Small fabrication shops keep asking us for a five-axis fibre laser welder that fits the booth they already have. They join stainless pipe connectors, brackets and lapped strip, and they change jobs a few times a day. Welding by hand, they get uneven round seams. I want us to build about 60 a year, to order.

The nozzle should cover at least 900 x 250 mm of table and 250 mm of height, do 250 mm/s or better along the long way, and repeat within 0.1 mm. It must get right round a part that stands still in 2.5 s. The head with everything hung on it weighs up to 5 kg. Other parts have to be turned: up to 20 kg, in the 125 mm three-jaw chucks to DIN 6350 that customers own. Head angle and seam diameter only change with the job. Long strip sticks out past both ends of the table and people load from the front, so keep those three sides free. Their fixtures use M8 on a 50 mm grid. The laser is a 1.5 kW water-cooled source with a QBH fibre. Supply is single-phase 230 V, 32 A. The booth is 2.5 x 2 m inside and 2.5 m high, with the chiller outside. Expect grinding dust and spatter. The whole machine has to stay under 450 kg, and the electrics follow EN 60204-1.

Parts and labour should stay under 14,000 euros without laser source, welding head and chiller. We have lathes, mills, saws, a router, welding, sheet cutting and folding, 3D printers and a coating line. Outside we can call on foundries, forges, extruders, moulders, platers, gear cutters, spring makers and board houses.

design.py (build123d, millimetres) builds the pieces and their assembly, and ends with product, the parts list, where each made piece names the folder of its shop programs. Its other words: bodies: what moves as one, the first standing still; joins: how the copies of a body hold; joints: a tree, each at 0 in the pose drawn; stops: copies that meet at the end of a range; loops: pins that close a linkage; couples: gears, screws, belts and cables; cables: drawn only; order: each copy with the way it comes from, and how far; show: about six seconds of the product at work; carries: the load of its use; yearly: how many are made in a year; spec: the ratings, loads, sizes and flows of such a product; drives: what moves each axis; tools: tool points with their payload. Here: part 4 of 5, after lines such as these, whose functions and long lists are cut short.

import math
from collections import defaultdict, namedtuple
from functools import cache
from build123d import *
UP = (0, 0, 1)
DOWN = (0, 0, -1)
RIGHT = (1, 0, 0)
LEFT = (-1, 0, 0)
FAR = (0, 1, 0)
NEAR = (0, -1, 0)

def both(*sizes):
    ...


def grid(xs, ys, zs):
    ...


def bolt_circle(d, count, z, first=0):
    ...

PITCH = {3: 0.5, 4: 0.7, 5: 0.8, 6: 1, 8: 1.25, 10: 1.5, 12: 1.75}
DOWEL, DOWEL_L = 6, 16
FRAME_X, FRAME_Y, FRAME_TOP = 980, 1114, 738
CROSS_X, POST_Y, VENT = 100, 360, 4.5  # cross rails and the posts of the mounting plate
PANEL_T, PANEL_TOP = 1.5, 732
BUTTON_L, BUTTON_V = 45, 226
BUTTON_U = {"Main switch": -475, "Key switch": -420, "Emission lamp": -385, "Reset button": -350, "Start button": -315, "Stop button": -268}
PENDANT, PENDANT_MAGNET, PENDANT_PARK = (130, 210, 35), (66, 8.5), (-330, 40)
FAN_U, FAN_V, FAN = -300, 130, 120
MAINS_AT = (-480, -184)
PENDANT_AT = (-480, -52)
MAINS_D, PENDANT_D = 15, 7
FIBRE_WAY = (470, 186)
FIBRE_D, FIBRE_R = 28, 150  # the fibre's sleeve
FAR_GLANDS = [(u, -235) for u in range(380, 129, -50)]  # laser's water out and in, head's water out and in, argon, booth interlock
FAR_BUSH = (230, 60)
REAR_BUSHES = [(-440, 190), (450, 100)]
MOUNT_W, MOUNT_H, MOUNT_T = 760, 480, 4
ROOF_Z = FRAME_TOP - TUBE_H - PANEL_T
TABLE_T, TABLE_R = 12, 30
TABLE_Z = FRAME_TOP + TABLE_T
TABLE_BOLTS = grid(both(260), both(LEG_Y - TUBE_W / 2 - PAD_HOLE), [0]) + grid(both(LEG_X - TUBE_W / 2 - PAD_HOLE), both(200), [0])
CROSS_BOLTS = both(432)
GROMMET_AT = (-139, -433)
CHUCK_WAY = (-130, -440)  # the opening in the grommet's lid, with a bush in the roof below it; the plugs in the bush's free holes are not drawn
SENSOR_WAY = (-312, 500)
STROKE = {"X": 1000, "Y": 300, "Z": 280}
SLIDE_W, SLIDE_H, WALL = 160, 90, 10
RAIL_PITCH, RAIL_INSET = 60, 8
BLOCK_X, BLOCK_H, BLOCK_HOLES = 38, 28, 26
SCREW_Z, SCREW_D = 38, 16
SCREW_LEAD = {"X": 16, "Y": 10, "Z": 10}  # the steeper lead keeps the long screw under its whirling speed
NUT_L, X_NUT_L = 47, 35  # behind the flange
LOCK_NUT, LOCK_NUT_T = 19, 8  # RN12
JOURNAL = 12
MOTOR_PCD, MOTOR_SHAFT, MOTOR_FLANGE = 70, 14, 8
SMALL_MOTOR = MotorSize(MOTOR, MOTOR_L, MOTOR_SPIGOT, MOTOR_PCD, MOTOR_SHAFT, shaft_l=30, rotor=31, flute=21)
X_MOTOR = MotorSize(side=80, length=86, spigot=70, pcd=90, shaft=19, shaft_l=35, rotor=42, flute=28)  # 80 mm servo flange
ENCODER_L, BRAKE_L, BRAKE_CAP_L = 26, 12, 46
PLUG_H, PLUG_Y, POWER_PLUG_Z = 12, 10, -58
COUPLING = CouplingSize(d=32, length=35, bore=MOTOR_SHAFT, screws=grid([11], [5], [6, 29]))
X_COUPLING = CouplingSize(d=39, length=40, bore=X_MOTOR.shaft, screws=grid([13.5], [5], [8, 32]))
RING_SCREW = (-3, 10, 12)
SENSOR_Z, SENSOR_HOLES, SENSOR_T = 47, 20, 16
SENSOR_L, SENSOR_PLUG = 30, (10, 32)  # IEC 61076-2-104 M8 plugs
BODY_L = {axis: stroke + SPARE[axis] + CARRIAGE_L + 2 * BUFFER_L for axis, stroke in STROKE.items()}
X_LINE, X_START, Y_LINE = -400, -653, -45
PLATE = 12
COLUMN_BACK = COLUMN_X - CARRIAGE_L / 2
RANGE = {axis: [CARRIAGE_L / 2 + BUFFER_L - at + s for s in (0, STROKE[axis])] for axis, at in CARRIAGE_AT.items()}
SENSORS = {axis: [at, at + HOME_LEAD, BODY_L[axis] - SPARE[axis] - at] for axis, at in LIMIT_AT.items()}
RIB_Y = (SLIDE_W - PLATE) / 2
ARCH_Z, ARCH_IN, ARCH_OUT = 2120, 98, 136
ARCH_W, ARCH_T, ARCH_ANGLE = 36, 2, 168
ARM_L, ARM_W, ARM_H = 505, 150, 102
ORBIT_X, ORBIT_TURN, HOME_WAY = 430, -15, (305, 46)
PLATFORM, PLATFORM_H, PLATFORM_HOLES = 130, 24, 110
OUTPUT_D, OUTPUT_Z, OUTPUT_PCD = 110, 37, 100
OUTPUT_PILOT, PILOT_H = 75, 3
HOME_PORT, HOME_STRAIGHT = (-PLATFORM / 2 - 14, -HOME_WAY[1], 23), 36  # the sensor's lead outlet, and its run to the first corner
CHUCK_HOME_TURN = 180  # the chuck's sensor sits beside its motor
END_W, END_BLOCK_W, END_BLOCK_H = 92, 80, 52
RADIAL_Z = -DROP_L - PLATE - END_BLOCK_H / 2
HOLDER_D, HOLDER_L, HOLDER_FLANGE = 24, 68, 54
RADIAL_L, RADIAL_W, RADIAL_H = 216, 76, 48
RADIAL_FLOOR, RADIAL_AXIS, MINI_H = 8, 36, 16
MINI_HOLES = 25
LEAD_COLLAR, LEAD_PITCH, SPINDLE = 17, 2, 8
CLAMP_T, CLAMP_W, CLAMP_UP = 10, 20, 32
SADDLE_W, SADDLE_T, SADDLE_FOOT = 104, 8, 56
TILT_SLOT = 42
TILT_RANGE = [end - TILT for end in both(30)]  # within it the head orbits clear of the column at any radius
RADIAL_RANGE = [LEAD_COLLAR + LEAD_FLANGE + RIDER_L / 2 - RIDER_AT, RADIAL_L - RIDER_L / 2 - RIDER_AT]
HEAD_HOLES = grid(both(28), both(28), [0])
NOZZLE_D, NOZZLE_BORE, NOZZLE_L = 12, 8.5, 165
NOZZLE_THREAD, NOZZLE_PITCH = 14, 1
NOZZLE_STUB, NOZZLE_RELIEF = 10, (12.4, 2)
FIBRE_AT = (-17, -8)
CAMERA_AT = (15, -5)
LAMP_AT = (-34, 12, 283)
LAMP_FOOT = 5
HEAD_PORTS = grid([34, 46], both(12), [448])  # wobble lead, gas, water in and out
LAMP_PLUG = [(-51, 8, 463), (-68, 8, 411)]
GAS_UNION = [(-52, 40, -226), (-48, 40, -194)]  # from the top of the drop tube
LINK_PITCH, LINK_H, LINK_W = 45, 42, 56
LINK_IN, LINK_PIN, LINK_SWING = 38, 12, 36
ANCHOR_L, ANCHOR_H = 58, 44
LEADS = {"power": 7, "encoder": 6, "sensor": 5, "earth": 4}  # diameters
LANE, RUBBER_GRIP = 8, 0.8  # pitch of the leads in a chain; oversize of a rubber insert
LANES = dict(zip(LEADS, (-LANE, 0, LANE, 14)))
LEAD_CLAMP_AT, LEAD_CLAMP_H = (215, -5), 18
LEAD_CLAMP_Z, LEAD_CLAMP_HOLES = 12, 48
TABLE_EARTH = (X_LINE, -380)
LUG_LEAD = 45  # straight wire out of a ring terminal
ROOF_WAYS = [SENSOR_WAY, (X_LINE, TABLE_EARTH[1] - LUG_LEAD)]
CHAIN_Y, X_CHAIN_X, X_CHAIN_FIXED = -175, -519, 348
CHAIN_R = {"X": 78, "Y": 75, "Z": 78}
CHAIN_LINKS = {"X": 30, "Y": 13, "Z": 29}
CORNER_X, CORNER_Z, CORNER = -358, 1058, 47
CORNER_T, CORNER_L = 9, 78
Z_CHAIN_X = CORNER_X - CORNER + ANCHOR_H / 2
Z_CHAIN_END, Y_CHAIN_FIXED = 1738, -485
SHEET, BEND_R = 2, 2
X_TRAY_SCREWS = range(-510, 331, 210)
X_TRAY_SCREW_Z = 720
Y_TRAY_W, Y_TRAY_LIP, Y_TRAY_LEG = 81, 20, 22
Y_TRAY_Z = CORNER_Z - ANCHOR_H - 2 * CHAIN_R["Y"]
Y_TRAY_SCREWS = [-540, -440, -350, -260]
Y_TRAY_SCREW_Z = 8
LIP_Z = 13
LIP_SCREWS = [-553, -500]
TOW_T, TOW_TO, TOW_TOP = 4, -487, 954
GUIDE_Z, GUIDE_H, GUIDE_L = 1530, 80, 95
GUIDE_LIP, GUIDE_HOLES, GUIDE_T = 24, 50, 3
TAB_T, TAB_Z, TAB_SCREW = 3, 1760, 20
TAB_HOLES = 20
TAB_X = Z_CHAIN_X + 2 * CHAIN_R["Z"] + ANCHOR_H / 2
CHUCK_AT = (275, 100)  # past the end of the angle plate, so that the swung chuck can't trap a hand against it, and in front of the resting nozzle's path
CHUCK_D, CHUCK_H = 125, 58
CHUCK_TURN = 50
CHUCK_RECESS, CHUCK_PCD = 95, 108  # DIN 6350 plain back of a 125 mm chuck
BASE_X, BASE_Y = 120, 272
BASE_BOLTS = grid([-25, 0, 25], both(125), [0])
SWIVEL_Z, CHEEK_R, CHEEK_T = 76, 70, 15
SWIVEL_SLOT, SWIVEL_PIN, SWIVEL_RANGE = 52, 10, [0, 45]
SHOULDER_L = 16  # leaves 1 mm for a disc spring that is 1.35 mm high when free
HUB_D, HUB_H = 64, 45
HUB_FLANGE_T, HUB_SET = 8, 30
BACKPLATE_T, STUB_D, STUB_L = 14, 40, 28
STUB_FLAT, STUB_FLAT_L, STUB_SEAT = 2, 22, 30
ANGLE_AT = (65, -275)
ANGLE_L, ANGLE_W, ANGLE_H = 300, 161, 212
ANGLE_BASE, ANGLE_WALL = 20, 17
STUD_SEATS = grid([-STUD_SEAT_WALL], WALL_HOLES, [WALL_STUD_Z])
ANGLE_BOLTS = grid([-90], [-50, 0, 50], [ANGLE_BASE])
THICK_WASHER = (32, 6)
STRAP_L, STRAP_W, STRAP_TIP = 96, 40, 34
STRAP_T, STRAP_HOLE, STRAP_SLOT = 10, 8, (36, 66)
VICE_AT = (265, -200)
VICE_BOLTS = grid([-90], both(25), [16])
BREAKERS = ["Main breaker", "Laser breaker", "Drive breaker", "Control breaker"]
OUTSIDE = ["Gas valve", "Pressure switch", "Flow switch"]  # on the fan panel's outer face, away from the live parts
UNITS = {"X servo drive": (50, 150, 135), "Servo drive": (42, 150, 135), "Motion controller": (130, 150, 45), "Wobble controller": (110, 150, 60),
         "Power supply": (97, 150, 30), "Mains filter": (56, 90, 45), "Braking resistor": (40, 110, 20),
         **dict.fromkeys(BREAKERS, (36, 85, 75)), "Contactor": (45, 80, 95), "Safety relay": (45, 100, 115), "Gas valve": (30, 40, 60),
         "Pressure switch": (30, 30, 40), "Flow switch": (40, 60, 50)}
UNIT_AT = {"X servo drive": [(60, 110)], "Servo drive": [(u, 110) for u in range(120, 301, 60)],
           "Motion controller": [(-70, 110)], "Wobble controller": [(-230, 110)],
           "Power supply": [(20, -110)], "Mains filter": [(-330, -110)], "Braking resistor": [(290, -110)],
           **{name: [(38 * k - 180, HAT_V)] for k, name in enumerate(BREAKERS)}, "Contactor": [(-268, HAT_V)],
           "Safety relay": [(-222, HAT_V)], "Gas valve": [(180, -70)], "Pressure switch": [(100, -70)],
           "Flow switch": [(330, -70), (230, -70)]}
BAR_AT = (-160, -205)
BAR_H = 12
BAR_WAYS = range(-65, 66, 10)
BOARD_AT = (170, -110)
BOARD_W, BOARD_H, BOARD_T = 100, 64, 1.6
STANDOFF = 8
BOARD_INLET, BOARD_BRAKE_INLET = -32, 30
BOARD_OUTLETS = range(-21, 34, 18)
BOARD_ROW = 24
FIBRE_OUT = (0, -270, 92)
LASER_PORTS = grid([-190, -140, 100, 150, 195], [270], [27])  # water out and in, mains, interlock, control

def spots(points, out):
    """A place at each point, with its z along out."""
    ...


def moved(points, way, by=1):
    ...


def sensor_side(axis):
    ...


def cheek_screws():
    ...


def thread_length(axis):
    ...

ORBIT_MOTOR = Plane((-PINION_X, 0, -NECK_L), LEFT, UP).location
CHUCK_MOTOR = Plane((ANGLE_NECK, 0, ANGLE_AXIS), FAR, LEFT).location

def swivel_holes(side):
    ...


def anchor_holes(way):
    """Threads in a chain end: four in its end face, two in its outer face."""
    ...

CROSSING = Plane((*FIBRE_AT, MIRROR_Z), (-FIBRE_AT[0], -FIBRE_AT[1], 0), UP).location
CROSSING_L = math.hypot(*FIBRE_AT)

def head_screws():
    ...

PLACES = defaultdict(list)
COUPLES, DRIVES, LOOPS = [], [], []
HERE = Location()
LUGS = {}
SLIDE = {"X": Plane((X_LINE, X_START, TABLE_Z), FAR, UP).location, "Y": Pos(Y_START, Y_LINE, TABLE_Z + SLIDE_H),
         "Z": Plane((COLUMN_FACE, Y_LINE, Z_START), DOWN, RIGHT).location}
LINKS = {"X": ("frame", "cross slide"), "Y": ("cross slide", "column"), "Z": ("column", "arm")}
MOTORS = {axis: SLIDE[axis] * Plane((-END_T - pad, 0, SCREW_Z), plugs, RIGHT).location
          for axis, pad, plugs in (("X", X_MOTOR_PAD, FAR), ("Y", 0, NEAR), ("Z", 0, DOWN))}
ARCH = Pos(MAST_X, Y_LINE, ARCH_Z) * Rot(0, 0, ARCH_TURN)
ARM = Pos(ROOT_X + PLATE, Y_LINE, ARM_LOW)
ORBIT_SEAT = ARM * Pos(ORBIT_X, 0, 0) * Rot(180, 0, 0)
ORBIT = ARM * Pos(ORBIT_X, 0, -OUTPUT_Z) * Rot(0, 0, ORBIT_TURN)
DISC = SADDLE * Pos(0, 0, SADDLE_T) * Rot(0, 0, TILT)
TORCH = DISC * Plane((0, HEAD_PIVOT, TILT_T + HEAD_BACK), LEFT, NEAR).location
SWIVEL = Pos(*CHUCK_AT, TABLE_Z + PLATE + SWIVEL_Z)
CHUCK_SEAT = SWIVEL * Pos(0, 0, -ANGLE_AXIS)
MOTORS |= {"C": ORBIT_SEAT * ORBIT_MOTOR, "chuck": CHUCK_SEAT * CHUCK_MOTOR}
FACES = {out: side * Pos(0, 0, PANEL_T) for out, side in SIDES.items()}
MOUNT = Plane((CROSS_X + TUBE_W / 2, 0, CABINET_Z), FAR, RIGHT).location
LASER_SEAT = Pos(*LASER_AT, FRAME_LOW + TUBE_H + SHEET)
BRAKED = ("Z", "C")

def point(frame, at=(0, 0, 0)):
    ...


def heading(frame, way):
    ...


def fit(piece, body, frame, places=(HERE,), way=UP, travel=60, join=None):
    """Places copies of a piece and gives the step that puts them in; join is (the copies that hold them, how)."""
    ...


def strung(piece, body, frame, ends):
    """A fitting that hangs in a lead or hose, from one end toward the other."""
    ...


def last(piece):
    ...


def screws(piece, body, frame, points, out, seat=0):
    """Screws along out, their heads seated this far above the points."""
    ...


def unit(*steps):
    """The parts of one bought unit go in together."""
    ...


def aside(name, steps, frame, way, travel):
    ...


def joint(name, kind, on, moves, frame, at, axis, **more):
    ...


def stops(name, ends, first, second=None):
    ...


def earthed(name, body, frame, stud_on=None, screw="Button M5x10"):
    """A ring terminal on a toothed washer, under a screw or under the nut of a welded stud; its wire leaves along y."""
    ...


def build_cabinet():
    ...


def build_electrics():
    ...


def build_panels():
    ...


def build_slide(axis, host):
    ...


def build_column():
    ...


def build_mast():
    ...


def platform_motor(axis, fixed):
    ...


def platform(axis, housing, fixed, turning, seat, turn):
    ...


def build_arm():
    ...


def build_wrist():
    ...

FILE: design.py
def build_head():
    part = lambda piece, *places: fit(piece, "head", TORCH, [Pos(*at) for at in places or [(0, 0, 0)]], NEAR)
    back = DISC * Pos(0, 0, -SADDLE_T)
    steps = aside("welding head", [
        unit(part("Head body"), part("Head screen"), part("Head camera"), part("Window drawer"),
             *[fit(piece, "head", TORCH * CROSSING, [Pos(x, 0, 0) * Rot(0, 45, 0)])
               for piece, x in (("Wobble mirror", 0), ("Fold mirror", CROSSING_L))],
             part("Lens", (*FIBRE_AT, 345), (0, 0, 288)), part("Cover glass", (0, 0, 270)),
             part("Focus ring", (*FIBRE_AT, 337)), part("Scale ring", (*FIBRE_AT, 378), (*FIBRE_AT, 385)),
             part("Collimator ring", (*FIBRE_AT, 422)), part("Fibre socket", (*FIBRE_AT, 434)), part("Nozzle ring", (0, 0, NOZZLE_L))),
        fit("Nozzle tube", "head", TORCH, way=DOWN),
        fit("Spot lamp", "head", TORCH, [Pos(*LAMP_AT) * Rot(180, 0, 0)], DOWN, 12),
        screws("Screw M5x12", "head", TORCH, [LAMP_AT], DOWN, LAMP_FOOT),
        fit("Fibre plug", "head", TORCH, [Pos(*FIBRE_AT, 434)], travel=40),
        fit("Tilt disc", "head", DISC, way=DOWN),
        screws("Screw M5x10", "head", DISC, HEAD_HOLES, DOWN, -5.5)], DISC, UP, 800)
    steps += [fit("Large washer M6", "head", back, spots([(0, 0, 0)], DOWN), DOWN),
              fit("Washer M6", "head", back, spots([(0, TILT_SLOT, 0)], DOWN), DOWN),
              screws("Screw M6x16", "head", back, [(0, 0, 0), (0, TILT_SLOT, 0)], DOWN, 1.6),
              strung("Lamp plug", "head", TORCH, LAMP_PLUG)]
    joint("tilt", "hinge", "saddle", "head", DISC, (0, 0, 0), UP, range=TILT_RANGE,
          after={"handwheel": -360 * RADIAL_RANGE[1] / LEAD_PITCH}, holds_by=["Tilt disc-1", "Saddle-1"])
    stops("tilt", TILT_RANGE, [last("Screw M6x16"), "Saddle-1"])
    return steps


def build_chuck_unit():
    base = Pos(*CHUCK_AT, TABLE_Z)
    hub = CHUCK_SEAT * Pos(0, 0, OUTPUT_Z) * Rot(0, 0, CHUCK_TURN)
    back = hub * Pos(0, 0, HUB_H)
    chuck = back * Pos(0, 0, BACKPLATE_T)
    # The swivel is set before the work is chucked; with its lock screws slack, the drag of two disc springs carries the bare chuck
    joint("chuck swivel", "hinge", "frame", "swivel", SWIVEL, (0, 0, 0), NEAR, range=SWIVEL_RANGE,
          holds_by=["Swivel cheek-1", "Chuck housing-1"])
    steps = [fit("Swivel base", "frame", base),
             fit("Swivel cheek", "frame", SWIVEL, [Plane.XZ.offset(y).location for y in (PLATFORM / 2, -PLATFORM / 2 - CHEEK_T)]),
             screws("Screw M6x16", "frame", base, cheek_screws(), DOWN, -6.5),
             platform("chuck", "Chuck housing", "swivel", "chuck", CHUCK_SEAT, CHUCK_TURN) | {"travel": 120},
             *platform_motor("chuck", "swivel")]
    for side in (NEAR, FAR):
        pivot, lock = moved(swivel_holes(side), side, CHEEK_T)
        steps += [fit("Disc spring", "swivel", CHUCK_SEAT, spots([pivot], side), side),
                  fit("Shoulder screw", "swivel", CHUCK_SEAT, spots(moved([pivot], side, SHOULDER_L - CHEEK_T), side), side),
                  fit("Washer M8", "swivel", CHUCK_SEAT, spots([lock], side), side),
                  screws("Screw M8x30", "swivel", CHUCK_SEAT, [lock], side, 1.6)]
    stops("chuck swivel", SWIVEL_RANGE, [last("Screw M8x30"), "Swivel cheek-2"])
    steps += [fit("Chuck hub", "chuck", hub),
              screws("Screw M5x16", "chuck", hub, bolt_circle(OUTPUT_PCD, 6, HUB_FLANGE_T), UP),
              *aside("chuck on its backplate", [
                  unit(fit("Chuck body", "chuck", chuck),
                       fit("Chuck jaw", "chuck", chuck, [Pos(0, 0, CHUCK_H) * Rot(0, 0, turn) for turn in (0, 120, 240)])),
                  fit("Chuck backplate", "chuck", back, way=DOWN),
                  screws("Screw M8x16", "chuck", back, bolt_circle(CHUCK_PCD, 3, 0, 30), DOWN, -8.5)], HERE, UP, 60),
              fit("Washer M8", "chuck", chuck, [Pos(0, 0, PILOT_H)], travel=100),
              screws("Screw M8x65", "chuck", chuck, [(0, 0, PILOT_H)], UP, 1.6) | {"travel": 150},
              screws("Set screw M8x12", "chuck", hub, [(0, STUB_D / 2 - STUB_FLAT + 12, HUB_SET)], FAR)]
    return [*aside("chuck unit", steps, HERE, UP, 60), screws("Screw M8x22", "frame", base,
            [at for at in BASE_BOLTS if at[0] == 0], UP, PLATE),
            fit("Workpiece", "chuck", chuck, [Pos(0, 0, CHUCK_H)], join=([f"Chuck jaw-{k}" for k in (1, 2, 3)], "rests"))]

def build_table():
    top, angle, vice = Pos(0, 0, TABLE_Z), Pos(*ANGLE_AT, TABLE_Z), Pos(*VICE_AT, TABLE_Z)
    strap = angle * Plane((-STRAP_HOLE, -ANGLE_L / 2, ANGLE_H - STRAP_W / 2 - 2), RIGHT, NEAR).location
    stud = strap * Pos(STRAP_SLOT[0] - STRAP_HOLE + 2, 0, 0)
    return [
        *aside("tabletop", [fit("Tabletop", "frame", top), *earthed("table", "frame", top * Pos(*TABLE_EARTH, -TABLE_T) * Rot(180, 0, 0)),
                            fit("Sleeve grommet", "frame", top, [Pos(*SENSOR_WAY, 0)], join=(["Tabletop-1"], "press"))], HERE, UP, 60),
        # Shim foil, cut to suit, goes under the top where welding has pulled the frame; it is not drawn
        screws("Countersunk M8x25", "frame", top, TABLE_BOLTS, UP),
        screws("Countersunk M6x20", "frame", top, grid([CROSS_X], CROSS_BOLTS, [0]), UP),
        fit("Table grommet", "frame", top, [Pos(*GROMMET_AT, 0)], join=(["Tabletop-1"], "rests")),
        fit("Grommet shutter", "frame", top, [Pos(GROMMET_AT[0] + 15, GROMMET_AT[1] - 56, 0)], join=(["Tabletop-1"], "rests")),
        fit("Angle plate", "frame", angle),
        fit("Clamp washer", "frame", angle, spots(ANGLE_BOLTS, UP), travel=220),
        screws("Screw M8x35", "frame", angle, ANGLE_BOLTS, UP, THICK_WASHER[1]),
        screws("Screw M6x16", "frame", angle, STUD_SEATS, LEFT),
        fit("Weld sample", "frame", angle, [Pos(-70, -4, ANGLE_BASE)], travel=220,
            join=(["Angle plate-1"], "rests")) | {"path": [[0, 0, 30], [-150, 0, 0]]},
        *aside("stop", [fit("Stop strap", "frame", strap), screws("Screw M6x35", "frame", stud, [(0, 0, 0)], DOWN),
                        fit("Large washer M6", "frame", stud, [Pos(0, 0, STRAP_T)]),
                        fit("Nut M6", "frame", stud, [Pos(0, 0, STRAP_T + 1.6)])], strap, UP, 60),
        screws("Screw M6x20", "frame", strap, [(0, 0, STRAP_T)], UP),
        unit(fit("Vice body", "frame", vice, travel=220), fit("Vice jaws", "frame", vice)),
        screws("Screw M8x25", "frame", vice, VICE_BOLTS, UP)]


# ---- Drag chains: the frame of the first pin, the bodies at both ends, and how far along the run the last pin lies
CHAIN = {
    "X": (Plane((X_CHAIN_X, X_CHAIN_FIXED - ANCHOR_L, TABLE_Z + ANCHOR_H / 2), NEAR, UP).location, "frame", "cross slide",
          X_CHAIN_FIXED - Y_LINE + SLIDE_W / 2 + Y_TRAY_W + TOW_T),
    "Y": (Plane((CORNER_X + ANCHOR_L, CHAIN_Y, CORNER_Z - ANCHOR_H / 2), RIGHT, DOWN).location, "column", "cross slide",
          Y_CHAIN_FIXED - CORNER_X),
    "Z": (Plane((Z_CHAIN_X, CHAIN_Y, CORNER_Z + ANCHOR_L), UP, RIGHT).location, "column", "arm", Z_CHAIN_END - CORNER_Z)}


@cache
def chain_pins(axis, travel=0):
    """Each pin of a chain as (along, across, heading of the link that leaves it), with its axis moved by travel."""
    r, count = CHAIN_R[axis], CHAIN_LINKS[axis]
    reach = CHAIN[axis][3] + (travel if axis == "Z" else -travel)
    straight = (count * LINK_PITCH - math.pi * r + reach) / 2

    def track(s):
        turn = min(max((s - straight) / r, 0), math.pi)
        return min(s, straight) + r * math.sin(turn) - max(s - straight - math.pi * r, 0), r - r * math.cos(turn)

    for _ in range(8):
        s, pins = 0, [track(0)]
        for _ in range(count):
            for _ in range(8):
                s += LINK_PITCH - math.dist(track(s), pins[-1])
            pins.append(track(s))
        straight += (reach - pins[-1][0]) / 2
    return [(*a, math.degrees(math.atan2(abs(b[1] - a[1]), b[0] - a[0]))) for a, b in zip(pins, pins[1:])] + [(*pins[-1], 180)]


def chain_swings(axis, travel=0):
    headings = [0] + [pin[2] for pin in chain_pins(axis, travel)]
    return [b - a for a, b in zip(headings, headings[1:])]


def working_pins(axis):
    """The pins that pass through the bend somewhere in the stroke."""
    bent = [k for end in RANGE[axis] for k, swing in enumerate(chain_swings(axis, -end if axis == "Z" else end)) if swing > 0.001]
    return range(min(bent), max(bent) + 1)


def chain_links(axis):
    """Body and place of the first end, of each link, and of the last end."""
    (frame, first, second, _), pins = CHAIN[axis], working_pins(axis)
    body = lambda k: first if k < pins[0] else second if k >= pins[-1] else f"{axis} chain {k}"
    return [(first, frame)] + [(body(k), frame * Location((u, 0, v), (0, -turn, 0))) for k, (u, v, turn) in enumerate(chain_pins(axis))]


def build_chain(axis):
    links, swings, pins, steps = chain_links(axis), chain_swings(axis), working_pins(axis), []
    for k, (body, place) in enumerate(links):
        piece = "Chain eye end" if k == 0 else "Chain pin end" if k == len(links) - 1 else "Chain link"
        before = (steps[-1]["put"], "linked") if k and links[k - 1][0] == body else None
        steps.append({"put": fit(piece, body, place, join=before)["put"], "in_place": "opened"})
    for k in pins[:-1]:
        joint(f"{axis} chain {k}", "hinge", links[k][0], links[k + 1][0], links[k + 1][1], (0, 0, 0), NEAR,
              range=[round(-2 - swings[k], 2), round(LINK_SWING - swings[k], 2)], limp=links[k][0] != "frame")
    (before, _), (after, place) = links[pins[-1]:pins[-1] + 2]
    LOOPS.append({"between": [before, after], "at": point(place), "axis": heading(place, NEAR)})
    middle, steps = steps[1:-1], [steps[0], steps[-1]]
    for (body, place), way in ((links[0], -1), (links[-1], 1)):
        in_end, in_flat = anchor_holes(way)
        flat = {("X", -1): SHEET, ("Y", 1): SHEET, ("Z", 1): TAB_T}.get((axis, way))
        if (axis, way) != ("Z", 1):
            steps.append(fit("Cable clamp", body, place, [Pos(way * 30, 0, 0)], (-way, 0, 0),
                             join=([last("Chain eye end" if way < 0 else "Chain pin end")], "press")))
        butt = ("Screw M4x10", TOW_T) if axis == "X" else ("Screw M4x16", CORNER_T)
        steps.append(screws("Button M4x8", body, place, in_flat, DOWN, flat) if flat else screws(butt[0], body, place, in_end,
                (way, 0, 0), butt[1]))
    return steps + middle


def build_cable_ways():
    x_tray, y_tray = Pos(-FRAME_X / 2, 0, TABLE_Z), Pos(0, Y_LINE - SLIDE_W / 2, Y_TRAY_Z)
    guide, tab = Pos(COLUMN_BACK, Y_LINE - RIB_Y + PLATE / 2, GUIDE_Z), Pos(TAB_X, Y_LINE - ARM_W / 2, TAB_Z)
    tow = Plane((X_CHAIN_X, Y_LINE - SLIDE_W / 2 - Y_TRAY_W, TABLE_Z + ANCHOR_H / 2 + 2 * CHAIN_R["X"]), RIGHT, NEAR).location
    return [
        fit("X tray", "frame", x_tray, way=LEFT),
        screws("Button M5x10", "frame", x_tray, grid([-SHEET], X_TRAY_SCREWS, [X_TRAY_SCREW_Z - TABLE_Z]), LEFT),
        *aside("Y tray", [fit("Y tray", "cross slide", y_tray), fit("Tow plate", "cross slide", tow),
                          screws("Screw M4x6", "cross slide", y_tray, grid(LIP_SCREWS, [SHEET - Y_TRAY_W], [LIP_Z]), FAR)], HERE, NEAR, 60),
        screws("Button M4x8", "cross slide", y_tray, grid(Y_TRAY_SCREWS, [-SHEET], [TABLE_Z + SLIDE_H + Y_TRAY_SCREW_Z - Y_TRAY_Z]), NEAR),
        fit("Arm bracket", "arm", tab, way=NEAR),
        screws("Screw M4x12", "arm", tab, grid([TAB_SCREW], [-TAB_T], both(TAB_HOLES / 2)), NEAR),
        *build_chain("Y"), *build_chain("Z"), *build_chain("X"),
        fit("Chain guide", "column", guide, way=LEFT),
        screws("Button M4x10", "column", guide, grid([-GUIDE_T], [-PLATE / 2], both(GUIDE_HOLES / 2)), LEFT)]


# Screws on the slides and on all that they carry go in with medium thread locker, but for the clamps and the earth screws.
# Hinges, tabs and studs are welded on before their panels are coated and dressed.
ORDER = [*build_cabinet(), *build_electrics(), *build_panels(), *build_table(), *build_chuck_unit(), *build_slide("X", "Tabletop-1"),
         *build_slide("Y", "Carriage-1"), *build_column(),
         *build_slide("Z", "Column plate-1"), *build_arm(), *build_wrist(), *build_head(), *build_mast(), *build_cable_ways()]


# ======== Cables and hoses

CABLES = []
BLACK_CORD = "black rubber"
SLEEVE = "#242426 fabric"
HOSE = "#dfe3e6 plastic"
EARTH_WIRE = "green plastic"
LAYER = {"Y": {"X": 1}, "Z": {"X": -1, "Y": 1, "Z": -1}, "C": {"X": 0, "Y": 0, "Z": 0}}  # of each axis's leads in each chain
DUCT_X = 300  # the wiring runs in front of the units
ON_FLOOR = 8
Y_LEADS = -165  # the Y leads and their sleeve pass outside the carriage's wing
Y_SLEEVE = [(-562, Y_LEADS, 901), (-610, Y_LEADS, 901), (-660, -158, 898), (-690, -151, 892)]
Z_SLEEVE = [(-424, -168, 1655), (-408, -132, 1745), (-372, -104, 1830)]
C_SLEEVE = [(-185, -170, 1788), (-140, -152, 1777), (-104, -115, 1773), (-72, -76, 1766), (-30, -50, 1749)]
FIBRE_RISE = [(-615, -290, 850), (-593, -225, 1150), (-566, -170, 1340), (-538, -110, 1640), (-512, -60, 1890)]
FIBRE_FALL = [(-130, -60, 2067), (-23, -60, 1985), (72, -55, 1960), (160, -50, 1935)]  # arches over the C motor's cap
HEAD_LOOP = [(0, 0, -8), (0, 36, -88), (-40, 74, -142), (-88, 90, -204), (-147, 100, -238), (-226, 100, -244), (-307, 85, -221),
             (-355, 65, -160), (-359, 40, -89), (-320, 24, -49), (-258, 18, -49), (-213, 16, -67)]  # from the top of the drop tube
SIDE_HOSE = [(-86, 90, -208), (-80, 80, -244), (-64, 60, -262), (-54, 43, -248), *GAS_UNION, (-48, 34, -178), (-48, 14, -164),
             (-40, -30, -135), (4, -52, -108), (70, -46, -102), (120, -24, -128), (122, -10, -165)]
SIDE_PIPE = [(77, 30, -270), (56, 34, -330), (26, 30, -376), (-4, 30, -423), (-33, 30, -497), (-37, 28, -543)]
TIE_TAILS = [[(46, -40, -274), (110, -50, -316)], [(12, 0, -376), (64, -10, -383)], [(-10, 42, -96), (-53, 40, -55), (-75, 40, -30)],
             [(-26, -42, -120), (-44, -44, -106), (-65, -44, -95)], [(-26, -42, -120), (-22, -44, -88)]]
LAMP_LEAD = [(-20, 14, 660), (-26, 10, 580), *LAMP_PLUG, (-81, 4, 349), (-74, -4, 304), (-54, -10, 272), (-46, -10, 242)]  # from the nozzle's tip
LAMP_LOOP = [(-52, -10, 241), (-64, -16, 284), (-100, -20, 306), (-146, -20, 292), (-156, -18, 248), (-118, -14, 214), (-54, -10, 212)]
MAINS_CORD = [(-660, 480, ON_FLOOR), (-800, 480, ON_FLOOR)]
CHUCK_RUN = 600  # height at which the chuck's leads cross the cabinet
PENDANT_LEAD = [(-512, 480, ON_FLOOR), (-512, 380, ON_FLOOR), (400, PENDANT_PARK[0], ON_FLOOR)]  # under the cabinet to its front
FIBRE_SLACK = [(-516, -470, 600), (-622, -484, 556), (-664, -520, 450), (-670, -548, 330), (-660, -506, 206), (-640, -384, 156),
               (-616, -264, 206), (-600, -214, 330), (-594, -226, 480), (-595, -262, 640)]  # hangs clear of the floor and feeds the strokes
# A spare hose for purging pipes lies over the X chain; it is joined to nothing, and is taken away before a run
PURGE_HOSE = [(-720, -760, ON_FLOOR), (-690, -680, 200), (-657, -590, 680), (-636, -575, 864), (-598, -575, 967), (-546, -575, 984),
              (-494, -575, 945), (-485.5, -578, 860), (-485.5, -585, 720), (-490, -640, 300), (-470, -760, ON_FLOOR), (-380, -800, ON_FLOOR)]


def cable(d, finish, *legs):
    CABLES.append({"d": d, "finish": finish, "through": [spot for leg in legs for spot in leg]})


def via(body, at, way):
    return [body, [round(v, 2) for v in at], [round(v, 4) for v in Vector(way).normalized()]]


def laid(body, *corners, r=26):
    """Straight runs from corner to corner, with a bend of radius r at each."""
    points = [Vector(*at) for at in corners]
    ways = [(b - a).normalized() for a, b in zip(points, points[1:])]
    leg = [via(body, points[0], ways[0])]
    for at, before, after in zip(points[1:], ways, ways[1:]):
        half = math.radians(before.get_angle(after)) / 2
        if half > 0.01:
            reach, crown = r * math.tan(half), (after - before).normalized() * (r / math.cos(half) - r)
            leg += [via(body, at - before * reach, before), *[via(body, at + crown, before + after)] * (half > 0.4),
                    via(body, at + after * reach, after)]
    return leg + [via(body, points[-1], ways[-1])]


def hanging(body, points, frame=HERE, start=None, end=None):
    """A smooth run through the points."""
    points = [Vector(*point(frame, at)) for at in points]
    chords = [b - a for a, b in zip(points, points[1:])]
    ways = [a / a.length**2 + b / b.length**2 for a, b in zip(chords, chords[1:])]
    return [via(body, at, way) for at, way in zip(points,
                                                  [heading(frame, start) if start else chords[0], *ways,
                                                   heading(frame, end) if end else chords[-1]])]


def terminal(name, slot, number=0, across=0):
    """A terminal on a unit's front; slots count from its middle."""
    u, v = UNIT_AT[name][number]
    return point(FACES[FAR] if name in OUTSIDE else MOUNT * Pos(0, 0, MOUNT_T), (u + across, v + 10 * slot, UNITS[name][2]))


def drive_terminal(slot, number=0):
    """A terminal on one of the five drives; the first in the row is that of X."""
    return terminal("Servo drive", slot, number - 1) if number else terminal("X servo drive", slot)


def ducted(at, x=DUCT_X):
    return [at, (x, *at[1:])]


def plug_face(axis, kind):
    motor = X_MOTOR if axis == "X" else SMALL_MOTOR
    end = motor.length + (BRAKE_L + BRAKE_CAP_L if axis in BRAKED else ENCODER_L)
    return point(MOTORS[axis], (motor.side / 2 + PLUG_H, *((-PLUG_Y, POWER_PLUG_Z) if kind == "power" else (PLUG_Y, PLUG_H - end))))


def sensor_port(axis, number, end):
    along = SENSORS[axis][number] + end * (SENSOR_L / 2 + SENSOR_PLUG[1])
    return point(SLIDE[axis], (along, sensor_side(axis)[1] * (SLIDE_W + SENSOR_T) / 2, SENSOR_Z))


def chuck_end(kind):
    """A chuck lead's last corners: into the home sensor, or the motor's plug."""
    if kind == "sensor":
        return [point(CHUCK_SEAT * Rot(0, 0, CHUCK_HOME_TURN), at) for at in (*moved([HOME_PORT], LEFT, HOME_STRAIGHT), HOME_PORT)]
    return [plug_face("chuck", kind)]


def earth_way(number):
    return point(MOUNT, (BAR_AT[0] + BAR_WAYS[number], BAR_AT[1], MOUNT_T + BAR_H))


def into_lug(name):
    return [point(LUGS[name], (0, y, 2.5)) for y in (LUG_LEAD, 20)]


def source(axis, kind):
    number = list(MOTORS).index(axis)
    at = {"power": drive_terminal(6, number), "encoder": drive_terminal(4, number),
          "sensor": terminal("Motion controller", 6 - number), "earth": earth_way(-1 - number)}
    return ducted(at[kind], DUCT_X + LANE * number)


def in_chain(axis, lane, layer, links=slice(None)):
    """A lead's points in each end and link of a chain."""
    places = chain_links(axis)
    reach = [-LINK_PITCH / 2] + [LINK_PITCH / 2] * (len(places) - 1)
    return [via(body, point(place, (x, lane, LANE * layer)), heading(place, RIGHT)) for (body, place), x in zip(places, reach)][links]


def ending_on(body, leg):
    return leg[:-3] + [[body, at, way] for _, at, way in leg[-3:]]


def backward(leg):
    return [[body, at, [-v for v in way]] for body, at, way in reversed(leg)]


def last_leg(axis, kind, lane):
    """From the last chain, through its sleeve, to the motor's plug, the first sensor or the link's earth lug."""
    sleeved = lane / 3 if kind == "earth" else lane
    x, y, z = sensor_port(axis, 0, -1) if kind == "sensor" and axis in STROKE else plug_face(axis, kind)
    if axis == "Y":
        start = [(X_CHAIN_X + lane, -214, 920), (X_CHAIN_X + lane, Y_LEADS, 910)]
        plug = [*moved(Y_SLEEVE[:1], FAR, lane / 2), (x, -142, z + 8), (x, y, z)]
        ends = {"sensor": [(x - 20, Y_LEADS, 895), (x - 20, Y_LEADS, 832), (x - 20, y, 832), (x - 20, y, z), (x, y, z)],
                "earth": [(-598, Y_LEADS, 895), (-598, Y_LEADS, 833), *into_lug(axis)]}
    elif axis == "Z":
        start = moved([(Z_CHAIN_X - LANE, CHAIN_Y, 1560), (Z_CHAIN_X - LANE, CHAIN_Y, 1600)], FAR,
                      lane) + moved([(-420, CHAIN_Y, 1625), *Z_SLEEVE], FAR, sleeved)
        plug = [(-342, y - 30, 1900), (-342, y, z), (x, y, z)]
        ends = {"sensor": [(-335, -70, z + 20), (-335, y, z + 20), (x, y, z + 20), (x, y, z)], "earth": [(-350, -30, 1880), *into_lug(axis)]}
    else:
        clamped = [point(ARM, (LEAD_CLAMP_AT[0] + along, LEAD_CLAMP_AT[1] + lane, PLATE + LEAD_CLAMP_Z)) for along in (-18, 30)]
        start = moved(grid([TAB_X - ANCHOR_H / 2], [CHAIN_Y], [1845, 1803]), FAR, lane) + moved(C_SLEEVE, FAR, sleeved) + clamped
        plug = [(x - 50, y, z), (x, y, z)] if kind == "power" else [(x + PLUG_H / 2, y, 1790), (x + PLUG_H / 2, y, z - 9)]
        ends = {"sensor": [*[point(ARM, (*HOME_WAY, height)) for height in (45, -23)],
                           point(ORBIT_SEAT, HOME_PORT)], "earth": into_lug(axis)}
    return laid({"Y": "cross slide", "Z": "column", "C": "arm"}[axis], *start, *ends.get(kind, plug), r=3.5 * LEADS[kind])


def wire_axes():
    bush, low = (point(FACES[LEFT], (*at, 0)) for at in REAR_BUSHES)
    for (kind, d), lane in zip(LEADS.items(), LANES.values()):
        for axis, layers in LAYER.items():
            x, y, z, lift = X_CHAIN_X + lane, bush[1] + lane, bush[2] + LANE * layers["X"], TABLE_Z + ANCHOR_H / 2 + LANE * layers["X"]
            first = source(axis, kind)
            legs = [laid("frame", *first, (first[1][0], y, z), (x - 18, y, z), (x, y, lift), (x, X_CHAIN_FIXED, lift)),
                    in_chain("X", lane, layers["X"])]
            if "Y" in layers:
                y, high, deep, up = CHAIN_Y - lane, lift + 2 * (CHAIN_R["X"] - LANE * layers["X"]), Y_TRAY_Z + ANCHOR_H / 2 + LANE * layers["Y"], CORNER_Z - ANCHOR_H / 2 - LANE * layers["Y"]
                legs += [laid("cross slide", (x, -220, high), (x, y - 5, high), (x + 4, y, deep), (Y_CHAIN_FIXED + 12, y, deep), r=23),
                         backward(in_chain("Y", lane, layers["Y"])),
                         laid("column", (CORNER_X + 12, y, up), (Z_CHAIN_X + LANE * layers["Z"], y, up),
                              (Z_CHAIN_X + LANE * layers["Z"], y, CORNER_Z + 14), r=24 + LANE * layers["Y"]),
                         in_chain("Z", lane, layers["Z"], slice(11 if axis == "Z" else -2))]
            cable(d, BLACK_CORD, *legs, last_leg(axis, kind, lane if axis == "Y" else -lane))
        if kind != "sensor":
            (x, y, z), first = plug_face("X", kind), source("X", kind)
            end = into_lug("X") if kind == "earth" else [(x - 30, y, 620), (x - 30, y, z), (x, y, z)]
            cable(d, BLACK_CORD, laid("frame", *first, *moved([(first[1][0], *low[1:]), (-530, *low[1:]), (-530, -640, low[2])],
                    UP, lane), *end))
        if kind != "earth":
            (x, y, z), first, lying = chuck_end(kind)[0], source("chuck", kind), TABLE_Z + d / 2 + 0.2
            across, along, row = CHUCK_WAY[0] - lane, CHUCK_WAY[1], CHUCK_AT[1] + BASE_Y / 2 + 20 + lane
            riser = [(first[1][0], along, CHUCK_RUN - lane), (across, along, CHUCK_RUN - lane), (across, along, ROOF_Z + 14),
                     *[(CHUCK_WAY[0] - 0.82 * lane, along, TABLE_Z + up) for up in (-15, 50)]]  # they close up in the grommet's lid
            leg = laid("frame", *first, *riser, (across, along + 90, lying), (across, row, lying), (x, row, lying),
                       (x, y + 50, z), *chuck_end(kind))
            cable(d, BLACK_CORD, ending_on("swivel", leg))
    for axis, (fixed, _) in LINKS.items():
        for number in (0, 1):
            cable(LEADS["sensor"], BLACK_CORD, laid(fixed, sensor_port(axis, number, 1), sensor_port(axis, number + 1, -1)))
    x, y, z = sensor_port("X", 2, 1)
    cable(LEADS["sensor"], BLACK_CORD, laid("frame", *source("X", "sensor"), (DUCT_X, SENSOR_WAY[1], 650), (*SENSOR_WAY, 650),
                                            (*SENSOR_WAY, z), (x, y, z), r=20))
    for d, body, points in ((32, "cross slide", Y_SLEEVE), (24, "column", [(-426, -172, 1585), *Z_SLEEVE]), (24, "arm", C_SLEEVE)):
        cable(d, SLEEVE, hanging(body, points))


def fibre_inside():
    """The corners of the fibre's sleeve, from the laser to its gland."""
    outlet, gland = point(LASER_SEAT, FIBRE_OUT), point(FACES[LEFT], (*FIBRE_WAY, 0))
    return [outlet, (outlet[0], -400, outlet[2]), (-300, *gland[1:]), gland]


def into_sleeve(*corners):
    """A lead's run to where it joins the fibre's sleeve, level with the last of these corners."""
    low, high = (Vector(at) for at in fibre_inside()[1:3])
    return laid("frame", *corners, *[tuple(low + (high - low) * part) for part in ((corners[-1][2] - low.Z) / (high.Z - low.Z), 0.7)])


def wire_head():
    """The fibre, two water tubes, the gas and the wobble lead share one sleeve from the laser to the head; it slides on the arch, and is drawn as one cable"""
    over = [via("column", point(ARCH, (-x, 0, z)), heading(ARCH, (z, 0, x)))
            for x, z, _ in bolt_circle(2 * (ARCH_IN + ARCH_T + 15), 16, 0)[:7]]
    cable(FIBRE_D, SLEEVE,
          laid("frame", *fibre_inside(), r=FIBRE_R), hanging("frame", FIBRE_SLACK, start=LEFT),
          hanging("column", FIBRE_RISE), over,
          hanging("arm", FIBRE_FALL + [point(ORBIT, (0, 0, z)) for z in (160, 110, 80, 44)], end=DOWN),
          ending_on("head", hanging("drop tube", HEAD_LOOP, ORBIT, DOWN)))
    for (x, y, z), d, finish, bow in zip(HEAD_PORTS + [(*CAMERA_AT, 480)], (6, 6, 6, 6, 5), (BLACK_CORD, HOSE, HOSE, HOSE, BLACK_CORD),
                                         (18, 26, 36, 42, 8)):
        cable(d, finish, hanging("head", [(-3, 16, 652), (bow, 12, 585), (x, y, z + 30), (x, y, z)], TORCH, end=DOWN))
    lamp_lead, plug = hanging("head", LAMP_LEAD, TORCH), LAMP_LEAD.index(LAMP_PLUG[1])
    cable(3, BLACK_CORD, lamp_lead[:plug + 1])
    cable(3, BLACK_CORD, lamp_lead[plug:])
    cable(7, "white plastic", hanging("head", LAMP_LOOP, TORCH))
    cable(3, BLACK_CORD, laid("drop tube", *[point(ORBIT, at)
                                             for at in ((-70, 90, -194), (0, 150, -240), (0, 150, RADIAL_Z), (0, 0, RADIAL_Z),
                                                        (0, 0, RADIAL_Z - END_BLOCK_H / 2 - PLATE - HOLDER_L + 24))], r=20))
    side_gas = hanging("drop tube", SIDE_HOSE + SIDE_PIPE, ORBIT)
    cable(2.5, "white plastic", hanging("column", [(4 - ARCH_IN, 0, 24), (-20, 22, 24), (70, 26, 8)], ARCH))
    cable(6, HOSE, side_gas[:len(SIDE_HOSE)])
    cable(5, "copper", side_gas[len(SIDE_HOSE) - 1:])
    for tie in TIE_TAILS:
        cable(2.5, "white plastic", hanging("drop tube", tie, ORBIT))


def wire_cabinet():
    back = {name: point(FACES[RIGHT], (u, BUTTON_V, -PANEL_T - BUTTON_L)) for name, u in BUTTON_U.items()}
    board = lambda u, v: point(MOUNT, (BOARD_AT[0] + u, BOARD_AT[1] + v, MOUNT_T + STANDOFF + BOARD_T))
    glands = [point(FACES[LEFT], (*at, 0)) for at in (MAINS_AT, PENDANT_AT)] + [point(FACES[FAR], (*FAR_GLANDS[-1], 0))]
    ports = [point(LASER_SEAT, at) for at in LASER_PORTS]
    pairs = [
        (8, moved([back["Main switch"]], UP, 12)[0], terminal("Main breaker", 3)),
        *[(8, terminal("Main breaker", -3, across=9 * k), terminal(name, 3)) for k, name in enumerate(BREAKERS[1:], -1)],
        (6, terminal("Drive breaker", -3), terminal("Mains filter", -3)), (6, terminal("Mains filter", 3), terminal("Contactor", 3)),
        (5, terminal("Control breaker", -3), terminal("Power supply", -6)),
        (4, terminal("Control breaker", -3, across=9), drive_terminal(2)),
        (6, terminal("Contactor", -3), drive_terminal(-6)), (4, terminal("Contactor", 2), terminal("Safety relay", -3)),
        (4, terminal("Safety relay", 0), drive_terminal(-3)),
        (4, terminal("Safety relay", -1, across=9), board(BOARD_BRAKE_INLET, -BOARD_ROW)),
        (4, terminal("Power supply", 6), terminal("Motion controller", -6)),
        (4, terminal("Power supply", 5), terminal("Wobble controller", -6)),
        (4, terminal("Power supply", 4), terminal("Safety relay", 4)), (4, terminal("Power supply", 3), board(BOARD_INLET, -BOARD_ROW)),
        (5, back["Stop button"], terminal("Safety relay", 3)), (4, back["Reset button"], terminal("Safety relay", 2)),
        (4, back["Key switch"], terminal("Safety relay", 3, across=-9)), (4, back["Emission lamp"], terminal("Safety relay", -2, across=-9)),
        (4, back["Start button"], terminal("Motion controller", 0, across=-9)),
        (4, terminal("Safety relay", -2), terminal("Motion controller", -5)),
        (5, terminal("Motion controller", 0), drive_terminal(0)),
        (4, terminal("Motion controller", -2), terminal("Wobble controller", -2)),
        (5, terminal("Motion controller", -4), board(0, -BOARD_ROW)),
        *[(4, board(BOARD_OUTLETS[k], BOARD_ROW), drive_terminal(5, k)) for k in (2, 3)],
        *[(d, drive_terminal(slot + 1, k), drive_terminal(slot, k + 1)) for k in range(4)
          for d, slot in ((6, -6), (4, -3), (5, 0), (4, 2))],  # from drive to drive: mains, safe torque off, bus, control supply
        (5, drive_terminal(-4, 2), terminal("Braking resistor", 4))]
    for k, (d, a, b) in enumerate(pairs):
        x = DUCT_X - 10 + LANE * (k % 6)
        cable(d, "grey plastic", laid("frame", *ducted(a, x), *reversed(ducted(b, x))))
    fan = point(FACES[FAR], (FAN_U, FAN_V - FAN / 2, -PANEL_T - 20))
    for finish, apart in (("red plastic", -2.5), (BLACK_CORD, 2.5)):
        cable(2, finish, laid("frame", *ducted(board(BOARD_OUTLETS[0] + apart, BOARD_ROW), fan[0] - apart),
                              *moved([(*fan[:2], 330), fan], LEFT, apart)))
    for d, at, (x, y, z), lane in ((8, terminal("Laser breaker", -3), ports[2], 430), (5, terminal("Safety relay", -4), ports[3], 410),
                                   (6, terminal("Motion controller", -1), ports[4], 395)):
        cable(d, "grey plastic", laid("frame", *ducted(at, lane - 100), (lane - 100, at[1] + 60, z), (lane - 100, lane, z),
                                      (x, lane, z), (x, y, z)))
    cable(6, BLACK_CORD, into_sleeve(*ducted(terminal("Wobble controller", 6), 270), (270, -430, 380)))
    (x, y, z), switch = glands[0], moved([back["Main switch"]], DOWN, 12)[0]
    cable(MAINS_D, BLACK_CORD, laid("frame", *ducted(switch, 380), (380, -200, z), (380, y, z), (x - 58, y, z), *MAINS_CORD, r=48))
    cable(5, EARTH_WIRE, laid("frame", *ducted(earth_way(0), 200), (380, earth_way(0)[1], z), (380, -140, z), r=18))  # the cord's earth core
    round_plate, slack = [(170, -460, 200), (-400, -460, 200)], [(420, 330, 175), (380, 470, 175)]
    x, _, z = into_lug("laser")[0]
    for number, (name, way) in enumerate((("plate", []), ("floor", []), (NEAR, []), (RIGHT, []), (LEFT, round_plate),
                                          ("table", [*round_plate, (*ROOF_WAYS[-1], 300)]), (FAR, [(250, 400, 170)]),
                                          ("door", slack), ("laser", grid([205, x], [430], [z]))), 1):
        leg = laid("frame", *ducted(earth_way(number), 160 + 5 * number), *way, *into_lug(name), r=14)
        cable(LEADS["earth"], EARTH_WIRE, ending_on("door", leg) if name == "door" else leg)
    x, y, z = glands[2]  # to the booth's door switch and warning lamp
    cable(6, BLACK_CORD, laid("frame", *ducted(terminal("Safety relay", 1), 345), (345, 497, z + 20), (x, 497, z), *to_floor(x, y, z)))
    (x, y, z), plug = glands[1], point(FACES[RIGHT], (PENDANT_PARK[0], PENDANT_PARK[1] - PENDANT[1] / 2 - 20, PENDANT[2] / 2))
    cable(PENDANT_D, BLACK_CORD, laid("frame", *ducted(terminal("Motion controller", 1), 360), (360, y, z), (x - 46, y, z),
                                      *PENDANT_LEAD, (*plug[:2], ON_FLOOR), plug, r=23))
    # The cores of the pendant's stop button and enabling switch branch off to the safety relay
    cable(4, "grey plastic", laid("frame", *ducted(terminal("Safety relay", 3, across=9), 368), (368, y, z), (300, y, z), r=23))


def to_floor(x, y, z):
    return [(x, y + 80, z), (x, y + 120, ON_FLOOR), (x, y + 300, ON_FLOOR)]

def plumb():
    """Water and argon pass their switches and the valve outside the cabinet, and run uncut from there through the glands."""
    glands = [point(FACES[FAR], (*at, 0)) for at in FAR_GLANDS]
    ports = [point(LASER_SEAT, at) for at in LASER_PORTS]
    off = lambda at, y=FRAME_Y / 2 + 110: (at[0], y, at[2])
    feeds = [None, ("Flow switch", -2), None, ("Flow switch", -2, 1), ("Gas valve", -1)]
    for k, (gland, feed) in enumerate(zip(glands, feeds)):
        outside = [terminal(*feed), off(terminal(*feed)), off(gland)] if feed else to_floor(*gland)[::-1]
        if k < 2:
            cable(12, "blue plastic", laid("frame", *outside, ports[k], r=40))
        else:
            cable(6, HOSE, into_sleeve(*outside, off(gland, 460), (gland[0], 460, 374 + LANE * k)))
    for d, finish, inlet in ((12, "blue plastic", ("Flow switch", 2)), (6, HOSE, ("Flow switch", 2, 1)), (6, HOSE, ("Pressure switch", -0.6))):
        cable(d, finish, laid("frame", terminal(*inlet), *to_floor(*terminal(*inlet)), r=40))
    switch, valve = terminal("Pressure switch", 0, across=6), terminal("Gas valve", 0, across=-6)
    cable(6, HOSE, laid("frame", switch, off(switch), off(valve), valve))
    leads = [(terminal("Flow switch", 0, k, -10), terminal("Safety relay", k, across=-9)) for k in (0, 1)] + [
        (terminal("Gas valve", 1), point(MOUNT, (BOARD_AT[0] + BOARD_OUTLETS[1], BOARD_AT[1] + BOARD_ROW, MOUNT_T + STANDOFF + BOARD_T))),
        (terminal("Pressure switch", 0.6), terminal("Motion controller", -3))]
    for lane, (device, control) in zip(reversed(LANES.values()), leads):
        bush = point(FACES[FAR], (FAR_BUSH[0] + lane, FAR_BUSH[1], 0))
        cable(4, "grey plastic", laid("frame", device, off(device, device[1] + 20), off(bush, device[1] + 20), off(bush, 440 - lane),
                                      (410 - lane, 440 - lane, bush[2]), *reversed(ducted(control, 410 - lane)), r=16))


wire_axes()
wire_head()
wire_cabinet()
plumb()
cable(6, HOSE, hanging("frame", PURGE_HOSE))



def show(*moves):
    steps, now = [], dict.fromkeys(("X", "Y", "Z", "C", "chuck"), 0)
    for seconds, goal, light in moves:
        count = max([1] + [math.ceil(abs(goal[axis] - now[axis]) / 20) for axis in goal if axis in STROKE])
        for k in range(1, count + 1):
            pose = {axis: round(now[axis] + (goal[axis] - now[axis]) * k / count, 2) for axis in goal}
            for axis in [axis for axis in goal if axis in STROKE]:
                pose |= {f"{axis} chain {pin}": round(chain_swings(axis, pose[axis])[pin] - chain_swings(axis)[pin], 3)
                         for pin in working_pins(axis)[1:-2]}
            steps.append({"move": pose, "seconds": round(seconds / count, 3), "steady": count > 1, "light": light})
        now |= goal
    return steps


SHOW = show((0.4, {"Z": 45}, False), (0.9, {"X": 145, "Y": 52, "C": -165}, False), (0.3, {"Z": 35}, False), (2.0, {"C": 195}, True),
            (1.0, {"chuck": 360}, True),
            (1.1, {"X": 160, "Y": -150, "Z": 45, "C": 0}, False), (1.1, {"X": 260, "Z": -160}, False),
            (1.1, {"Z": 45}, False), (1.1, {"X": 0, "Y": 0}, False), (0.3, {"Z": 0}, False))  # back past the chuck, above its work


# ======== Materials, finishes and what is bought

STEEL = "mild steel S235"
SHEET_STEEL = "steel DC01"
ALLOY = "aluminium 6061-T6"
HARD_ALLOY = "aluminium 7075-T6"
PROFILE = "aluminium 6063-T6"
ACETAL = "acetal (POM)"
PAINT = "#d9dfda paint"
SILVER = "#dedcda anodised aluminium"
BLACK = "#2a2a2c anodised aluminium"
RED = "#c8283c anodised aluminium"
SERVO = "AC servo motor 60 mm 230 V 400 W 1.27 N m 3000 rpm 2.8 A, 17 bit encoder"
BRAKE_SERVO = "AC servo motor 60 mm 230 V 400 W 1.27 N m 3000 rpm 2.8 A, 17 bit encoder, spring brake 24 V"
X_SERVO = "AC servo motor 80 mm 230 V 750 W 2.39 N m 3000 rpm 4.4 A, 17 bit encoder"
BALL_SCREW = "ball screw and nut 16 x 10, 10.8 kN, ends machined"
X_BALL_SCREW = "ball screw and nut 16 x 16, 5.4 kN, ends machined"
LEAD_SCREW = "lead screw Tr12 x 2 with bronze flange nut, ends machined"
GUIDE = "profile rail and carriage 15, standard, 11.4 kN"
MINI_GUIDE = "profile rail and carriage miniature 15, long, 210 long, 6.37 kN"
# The C platform is the straight type and the chuck's the right-angle type; they share one name and their inner parts
REDUCER = "hollow rotary platform reducer 130, 18:1, 45 N m, on a crossed roller bearing, with home sensor"
WOBBLE = "wobble laser welding head 2 kW with camera, QBH socket, water cooled"
HINGE = "lift-off cabinet hinge 12 x 60 with weld feet"
LOCK = "quarter-turn cabinet lock M19, cranked cam"
SWITCH = "rotary main switch 230 V 40 A, 2-pole, 22 mm centre mounting"
SMALL_GLAND = "nylon cable gland M20 with locknut, for cables of 6 to 12 mm"
LARGE_GLAND = "nylon cable gland M25 with locknut, for cables of 13 to 18 mm"
FIBRE_GRIP = "nylon cable gland M40 with locknut, for cables of 22 to 32 mm"
AIR_FILTER = "louvred air filter 150 x 150 for a 120 mm fan, with G3 mat, IP54"
TEACH = "teach pendant 24 V 6 W with 5 inch screen, emergency stop, enabling switch and a 250 N holding magnet"


def made(names, material, finish):
    return {name: {"folder": name.lower().replace(" ", "_"), "material": material, "finish": finish} for name in names.split(", ")}


def bought(what, material, finish, grams, *threads, **more):
    return {"bought": what, "material": material, "finish": finish, "grams": grams,
            **({"threads": sum(threads, [])} if threads else {}), **more}


def female(points, out, m, depth, pitch=None):
    return [{"male": False, "d": m, "pitch": pitch or PITCH[m], "from": at, "to": moved([at], out, -depth)[0]} for at in points]


def male(m, low, high, pitch=None):
    return [{"male": True, "d": m, "pitch": pitch or PITCH[m], "from": (0, 0, low), "to": (0, 0, high)}]


def motor_threads(face):
    return female([point(face, at) for at in bolt_circle(MOTOR_PCD, 4, 0, 45)], heading(face, DOWN), 5, 12)


STANDARDS = {"Screw": "ISO4762", "Button": "ISO7380", "Countersunk": "ISO10642", "Set screw": "ISO4026", "Nut": "ISO4032",
             "Washer": "ISO7089"}
PIECES = {
    **made("Long rail, Rear rail, Short rail, Cross rail, Leg, Foot plate, Table pad, Mast, Tow plate, Door tab", STEEL, PAINT),
    **made("Cabinet floor, Cabinet roof, Side panel, Fan panel, Rear panel, Front panel, Door, Arch strip, Arch cheek, X tray, Y tray, Chain guide, Arm bracket", SHEET_STEEL, PAINT),
    **made("Mounting plate, Sensor flag", "galvanised steel DX51D", "zinc steel"),
    **made("Tabletop", STEEL, "#a9aeb2 nickel"),
    **made("X body, Y body, Z body, X cover, Y cover, Z cover", PROFILE, SILVER),
    **made("Carriage, Bearing block, Bearing cap, Stop block, Column foot, Column plate, Column rib, Mast step, Mast clamp, Corner bracket, Arm root, Arm side, Arm floor, Drop tube, Upper plate, Lower plate, End block, "
           "Pointer holder, Radial body, Radial end, Radial cover, Radial carriage, Saddle, Tilt disc, Chuck hub, Chuck backplate",
           ALLOY, SILVER),
    **made("Spindle clamp", HARD_ALLOY, SILVER),
    **made("Motor plate, Tail plate, Swivel base, Swivel cheek", ALLOY, BLACK),
    **made("Bearing spacer, Clamp washer", "steel C45", "blackened steel"),
    **made("Stop strap", "brass C360", "brass"),
    **made("Cover glide", ACETAL, "black plastic"),
    "Nozzle tube": {"folder": "nozzle_tube", "material": "brass C360", "finish": "brass",
                    "threads": male(NOZZLE_THREAD, NOZZLE_L + NOZZLE_RELIEF[1], NOZZLE_L + NOZZLE_STUB, NOZZLE_PITCH)},
    **made("Angle plate", "cast iron", "#1a62a8 paint"),
    **made("Interface board", "FR4", "green"),
    **made("X motor plate", ALLOY, BLACK),
    **{name: {"bought": f"{STANDARDS[kind]} {name.split()[-1]}"} for name in PLACES if (kind := name.rpartition(" ")[0]) in STANDARDS},
    "Lock nut": bought("ball screw lock nut RN12, square, for a set screw", "steel C45", "blackened steel", 14,
                       female([(0, 0, 0)], DOWN, JOURNAL, LOCK_NUT_T, 1),
                       female([(0, LOCK_NUT / 2, LOCK_NUT_T / 2)], FAR, 3, (LOCK_NUT - JOURNAL) / 2)),
    "Dowel": {"bought": f"ISO2338 {DOWEL}x{DOWEL_L}"},
    **{f"Bearing 6000 {ring}": {"bought": "BEARING 6000"} for ring in ("inner", "outer")},
    **{f"Bearing 7001 {ring}": bought("angular contact ball bearing 7001 2RZ, 12 x 28 x 8, sealed and greased for life, of a matched pair",
                                      "bearing steel", "ground steel", 11) for ring in ("inner", "outer")},
    "Large washer M6": bought("large washer ISO 7093 M6", "zinc steel", "zinc steel", 2.8),
    "Circlip": bought("shaft circlip DIN 471 10 x 1, groove 9.6 x 1.1", "spring steel", "blackened spring steel", 0.43, flexible=True),
    "Shoulder screw": bought("shoulder screw 10 x 16, M8, 12.9", "alloy steel", "bright steel", 24, male(8, -SHOULDER_L - 13, -SHOULDER_L)),
    "Disc spring": bought("disc spring EN 16983 B 20, 20 x 10.2 x 0.8", "spring steel", "blackened spring steel", 1.5, flexible=True),
    "Standoff": bought("hexagon standoff M3 x 8, male and female", "brass", "brass", 1.6, male(3, -6, 0),
                       female([(0, 0, STANDOFF)], UP, 3, 6)),
    **{f"{axis} rail": bought(GUIDE, "bearing steel", "ground steel", round(1.45 * (length - 2 * RAIL_INSET)))
       for axis, length in BODY_L.items()},
    "Guide block": bought(GUIDE, "bearing steel", "ground steel", 180,
                          female(grid(both(BLOCK_HOLES / 2), both(BLOCK_HOLES / 2), [BLOCK_H]), UP, 4, 5)),
    **{f"{axis} ball screw": bought(X_BALL_SCREW if axis == "X" else BALL_SCREW, "bearing steel", "bright steel",
                                    round(50 + 1.44 * thread_length(axis)),
                                    male(SCREW_D, 0, thread_length(axis), SCREW_LEAD[axis]), male(JOURNAL, -36, -22, 1)) for axis in STROKE},
    "Ball nut": bought(BALL_SCREW, "bearing steel", "grey steel", 241, female([(0, 0, NUT_L)], UP, SCREW_D, NUT_L + 10, SCREW_LEAD["Y"])),
    "X ball nut": bought(X_BALL_SCREW, "bearing steel", "grey steel", 200,
                         female([(0, 0, X_NUT_L)], UP, SCREW_D, X_NUT_L + 10, SCREW_LEAD["X"])),
    "Coupling": bought("double disc coupling 32 x 35 with clamping hubs, bores 14 and 10, 4 N m", "aluminium", "aluminium", 58,
                       female(moved(COUPLING.screws, NEAR, 5.6), FAR, 4, 8.5)),
    "X coupling": bought("double disc coupling 39 x 40 with clamping hubs, bores 19 and 10, 8 N m", "aluminium", "aluminium", 98,
                         female(moved(X_COUPLING.screws, NEAR, 5.6), FAR, 4, 8.5)),
    "Buffer": bought("rubber buffer 15 x 11 with M4 stud", "rubber NR", "black rubber", 4, male(4, -6, 0)),
    "Limit sensor": bought("inductive proximity sensor 24 V, flat, 5 mm range, with two M8 ports and their plugs", "PBT", "black plastic", 26),
    "Servo stator": bought(SERVO, "aluminium", "aluminium", 900),
    "Servo rotor": bought(SERVO, "steel", "bright steel", 330),
    "Servo cap": bought(SERVO, "PBT", "black plastic", 80),
    "Servo encoder": bought(SERVO, "FR4", "green plastic", 6),
    "X servo stator": bought(X_SERVO, "aluminium", "aluminium", 1700),
    "X servo rotor": bought(X_SERVO, "steel", "bright steel", 760),
    "X servo cap": bought(X_SERVO, "PBT", "black plastic", 150),
    "X servo encoder": bought(X_SERVO, "FR4", "green plastic", 6),
    "Brake servo stator": bought(BRAKE_SERVO, "aluminium", "aluminium", 900),
    "Brake servo rotor": bought(BRAKE_SERVO, "steel", "bright steel", 350),
    "Servo brake": bought(BRAKE_SERVO, "steel", "aluminium", 250),
    "Brake servo cap": bought(BRAKE_SERVO, "aluminium", "black paint", 200),
    "Brake servo encoder": bought(BRAKE_SERVO, "FR4", "green plastic", 6),
    "Orbit housing": bought(REDUCER, "aluminium", "#3a3c3e paint", 750, motor_threads(ORBIT_MOTOR)),
    "Chuck housing": bought(REDUCER, "aluminium", "#3a3c3e paint", 1750, motor_threads(CHUCK_MOTOR),
                            *[female(swivel_holes(side), side, 8, 16) for side in (NEAR, FAR)]),
    "Orbit output": bought(REDUCER, "steel", "brass", 1250, female(bolt_circle(OUTPUT_PCD, 6, OUTPUT_Z), UP, 5, 12)),
    "Chuck output": bought(REDUCER, "steel", "blackened steel", 1250, female(bolt_circle(OUTPUT_PCD, 6, OUTPUT_Z), UP, 5, 12)),
    "Platform pinion": bought(REDUCER, "steel", "ground steel", 160, female(moved([RING_SCREW], RIGHT, 3.6), LEFT, 3, 8.5)),
    "Platform seal": bought(REDUCER, "rubber NBR", "black rubber", 7),
    "Roller inner": bought(REDUCER, "bearing steel", "ground steel", 160),
    "Roller outer": bought(REDUCER, "bearing steel", "ground steel", 150),
    "Radial rail": bought(MINI_GUIDE, "bearing steel", "ground steel", 212),
    "Radial block": bought(MINI_GUIDE, "bearing steel", "ground steel", 92,
                           female(grid(both(MINI_HOLES / 2), both(MINI_HOLES / 2), [MINI_H]), UP, 3, 4)),
    "Lead screw": bought(LEAD_SCREW, "stainless steel 304", "bright steel", 180, male(12, LEAD_COLLAR, RADIAL_L, LEAD_PITCH)),
    "Lead nut": bought(LEAD_SCREW, "bronze", "bronze", 50, female([(0, 0, 24)], UP, 12, 29, LEAD_PITCH)),
    "Spindle bush": bought("sintered bush 8 x 12 x 12", "sintered bronze", "bronze", 5),
    "Handwheel": bought("disc handwheel 58 with crank handle, bore 8", "bakelite", "black plastic", 60, female([(0, -10, 9)], NEAR, 4, 6)),
    "Clamping lever": bought("adjustable clamping lever M5 x 20, low, lever 55 mm", "zinc die casting", "black powder coat", 32,
                             male(5, -CLAMP_W, 0)),
    "Star knob": bought("star knob 25, M6 x 25 stud", "zinc steel", "black plastic", 12, male(6, -25, 0)),
    "Chain link": bought("drag chain 25 x 38, R75, bridge type", "PA6-GF30", "#333436 plastic", 48),
    **{name: bought("drag chain 25 x 38, R75, bridge type", "PA6-GF30", "#333436 plastic", 60,
                    female(anchor_holes(way)[0], (way, 0, 0), 4, 6), female(anchor_holes(way)[1], DOWN, 4, 6))
       for name, way in (("Chain eye end", -1), ("Chain pin end", 1))},
    "Cable clamp": bought("split strain relief insert 38 x 32 for twelve leads", "TPE", "black rubber", 8),
    "Head body": bought(WOBBLE, "aluminium", SILVER, 1550, female(head_screws(), FAR, 5, 10), female([LAMP_AT], DOWN, 5, 10)),
    "Head screen": bought(WOBBLE, "glass", "black plastic", 8),
    "Head camera": bought(WOBBLE, "aluminium", RED, 60),
    "Window drawer": bought(WOBBLE, "aluminium", RED, 70),
    "Wobble mirror": bought(WOBBLE, "steel", "chrome", 26),
    "Fold mirror": bought(WOBBLE, "glass", "chrome", 1.5),
    "Lens": bought(WOBBLE, "glass", "clear", 2),
    "Cover glass": bought(WOBBLE, "glass", "clear", 1),
    "Focus ring": bought(WOBBLE, "aluminium", RED, 20),
    "Scale ring": bought(WOBBLE, "aluminium", BLACK, 1),
    "Collimator ring": bought(WOBBLE, "aluminium", RED, 24),
    "Fibre socket": bought(WOBBLE, "stainless steel 304", SILVER, 110, female([(0, 0, 30)], UP, 16, 10, 1)),
    "Nozzle ring": bought(WOBBLE, "aluminium", RED, 8, female([(0, 0, 0)], DOWN, NOZZLE_THREAD, 9, NOZZLE_PITCH)),
    "Fibre plug": bought("QBH fibre plug with locking sleeve, on the laser's 50 um delivery fibre", "stainless steel 304",
                         "stainless steel", 220, male(16, 20, 30, 1)),
    "Spot lamp": bought("LED spot lamp 24 V 1 W with stem and foot", "aluminium", "white paint", 45),
    "Lamp plug": bought("in-line DC plug and socket 5.5 x 2.1, 24 V 3 A", "PVC", "black plastic", 8),
    "Gas union": bought("push-in union with throttle for 6 mm tube", "PBT", "white plastic", 7),
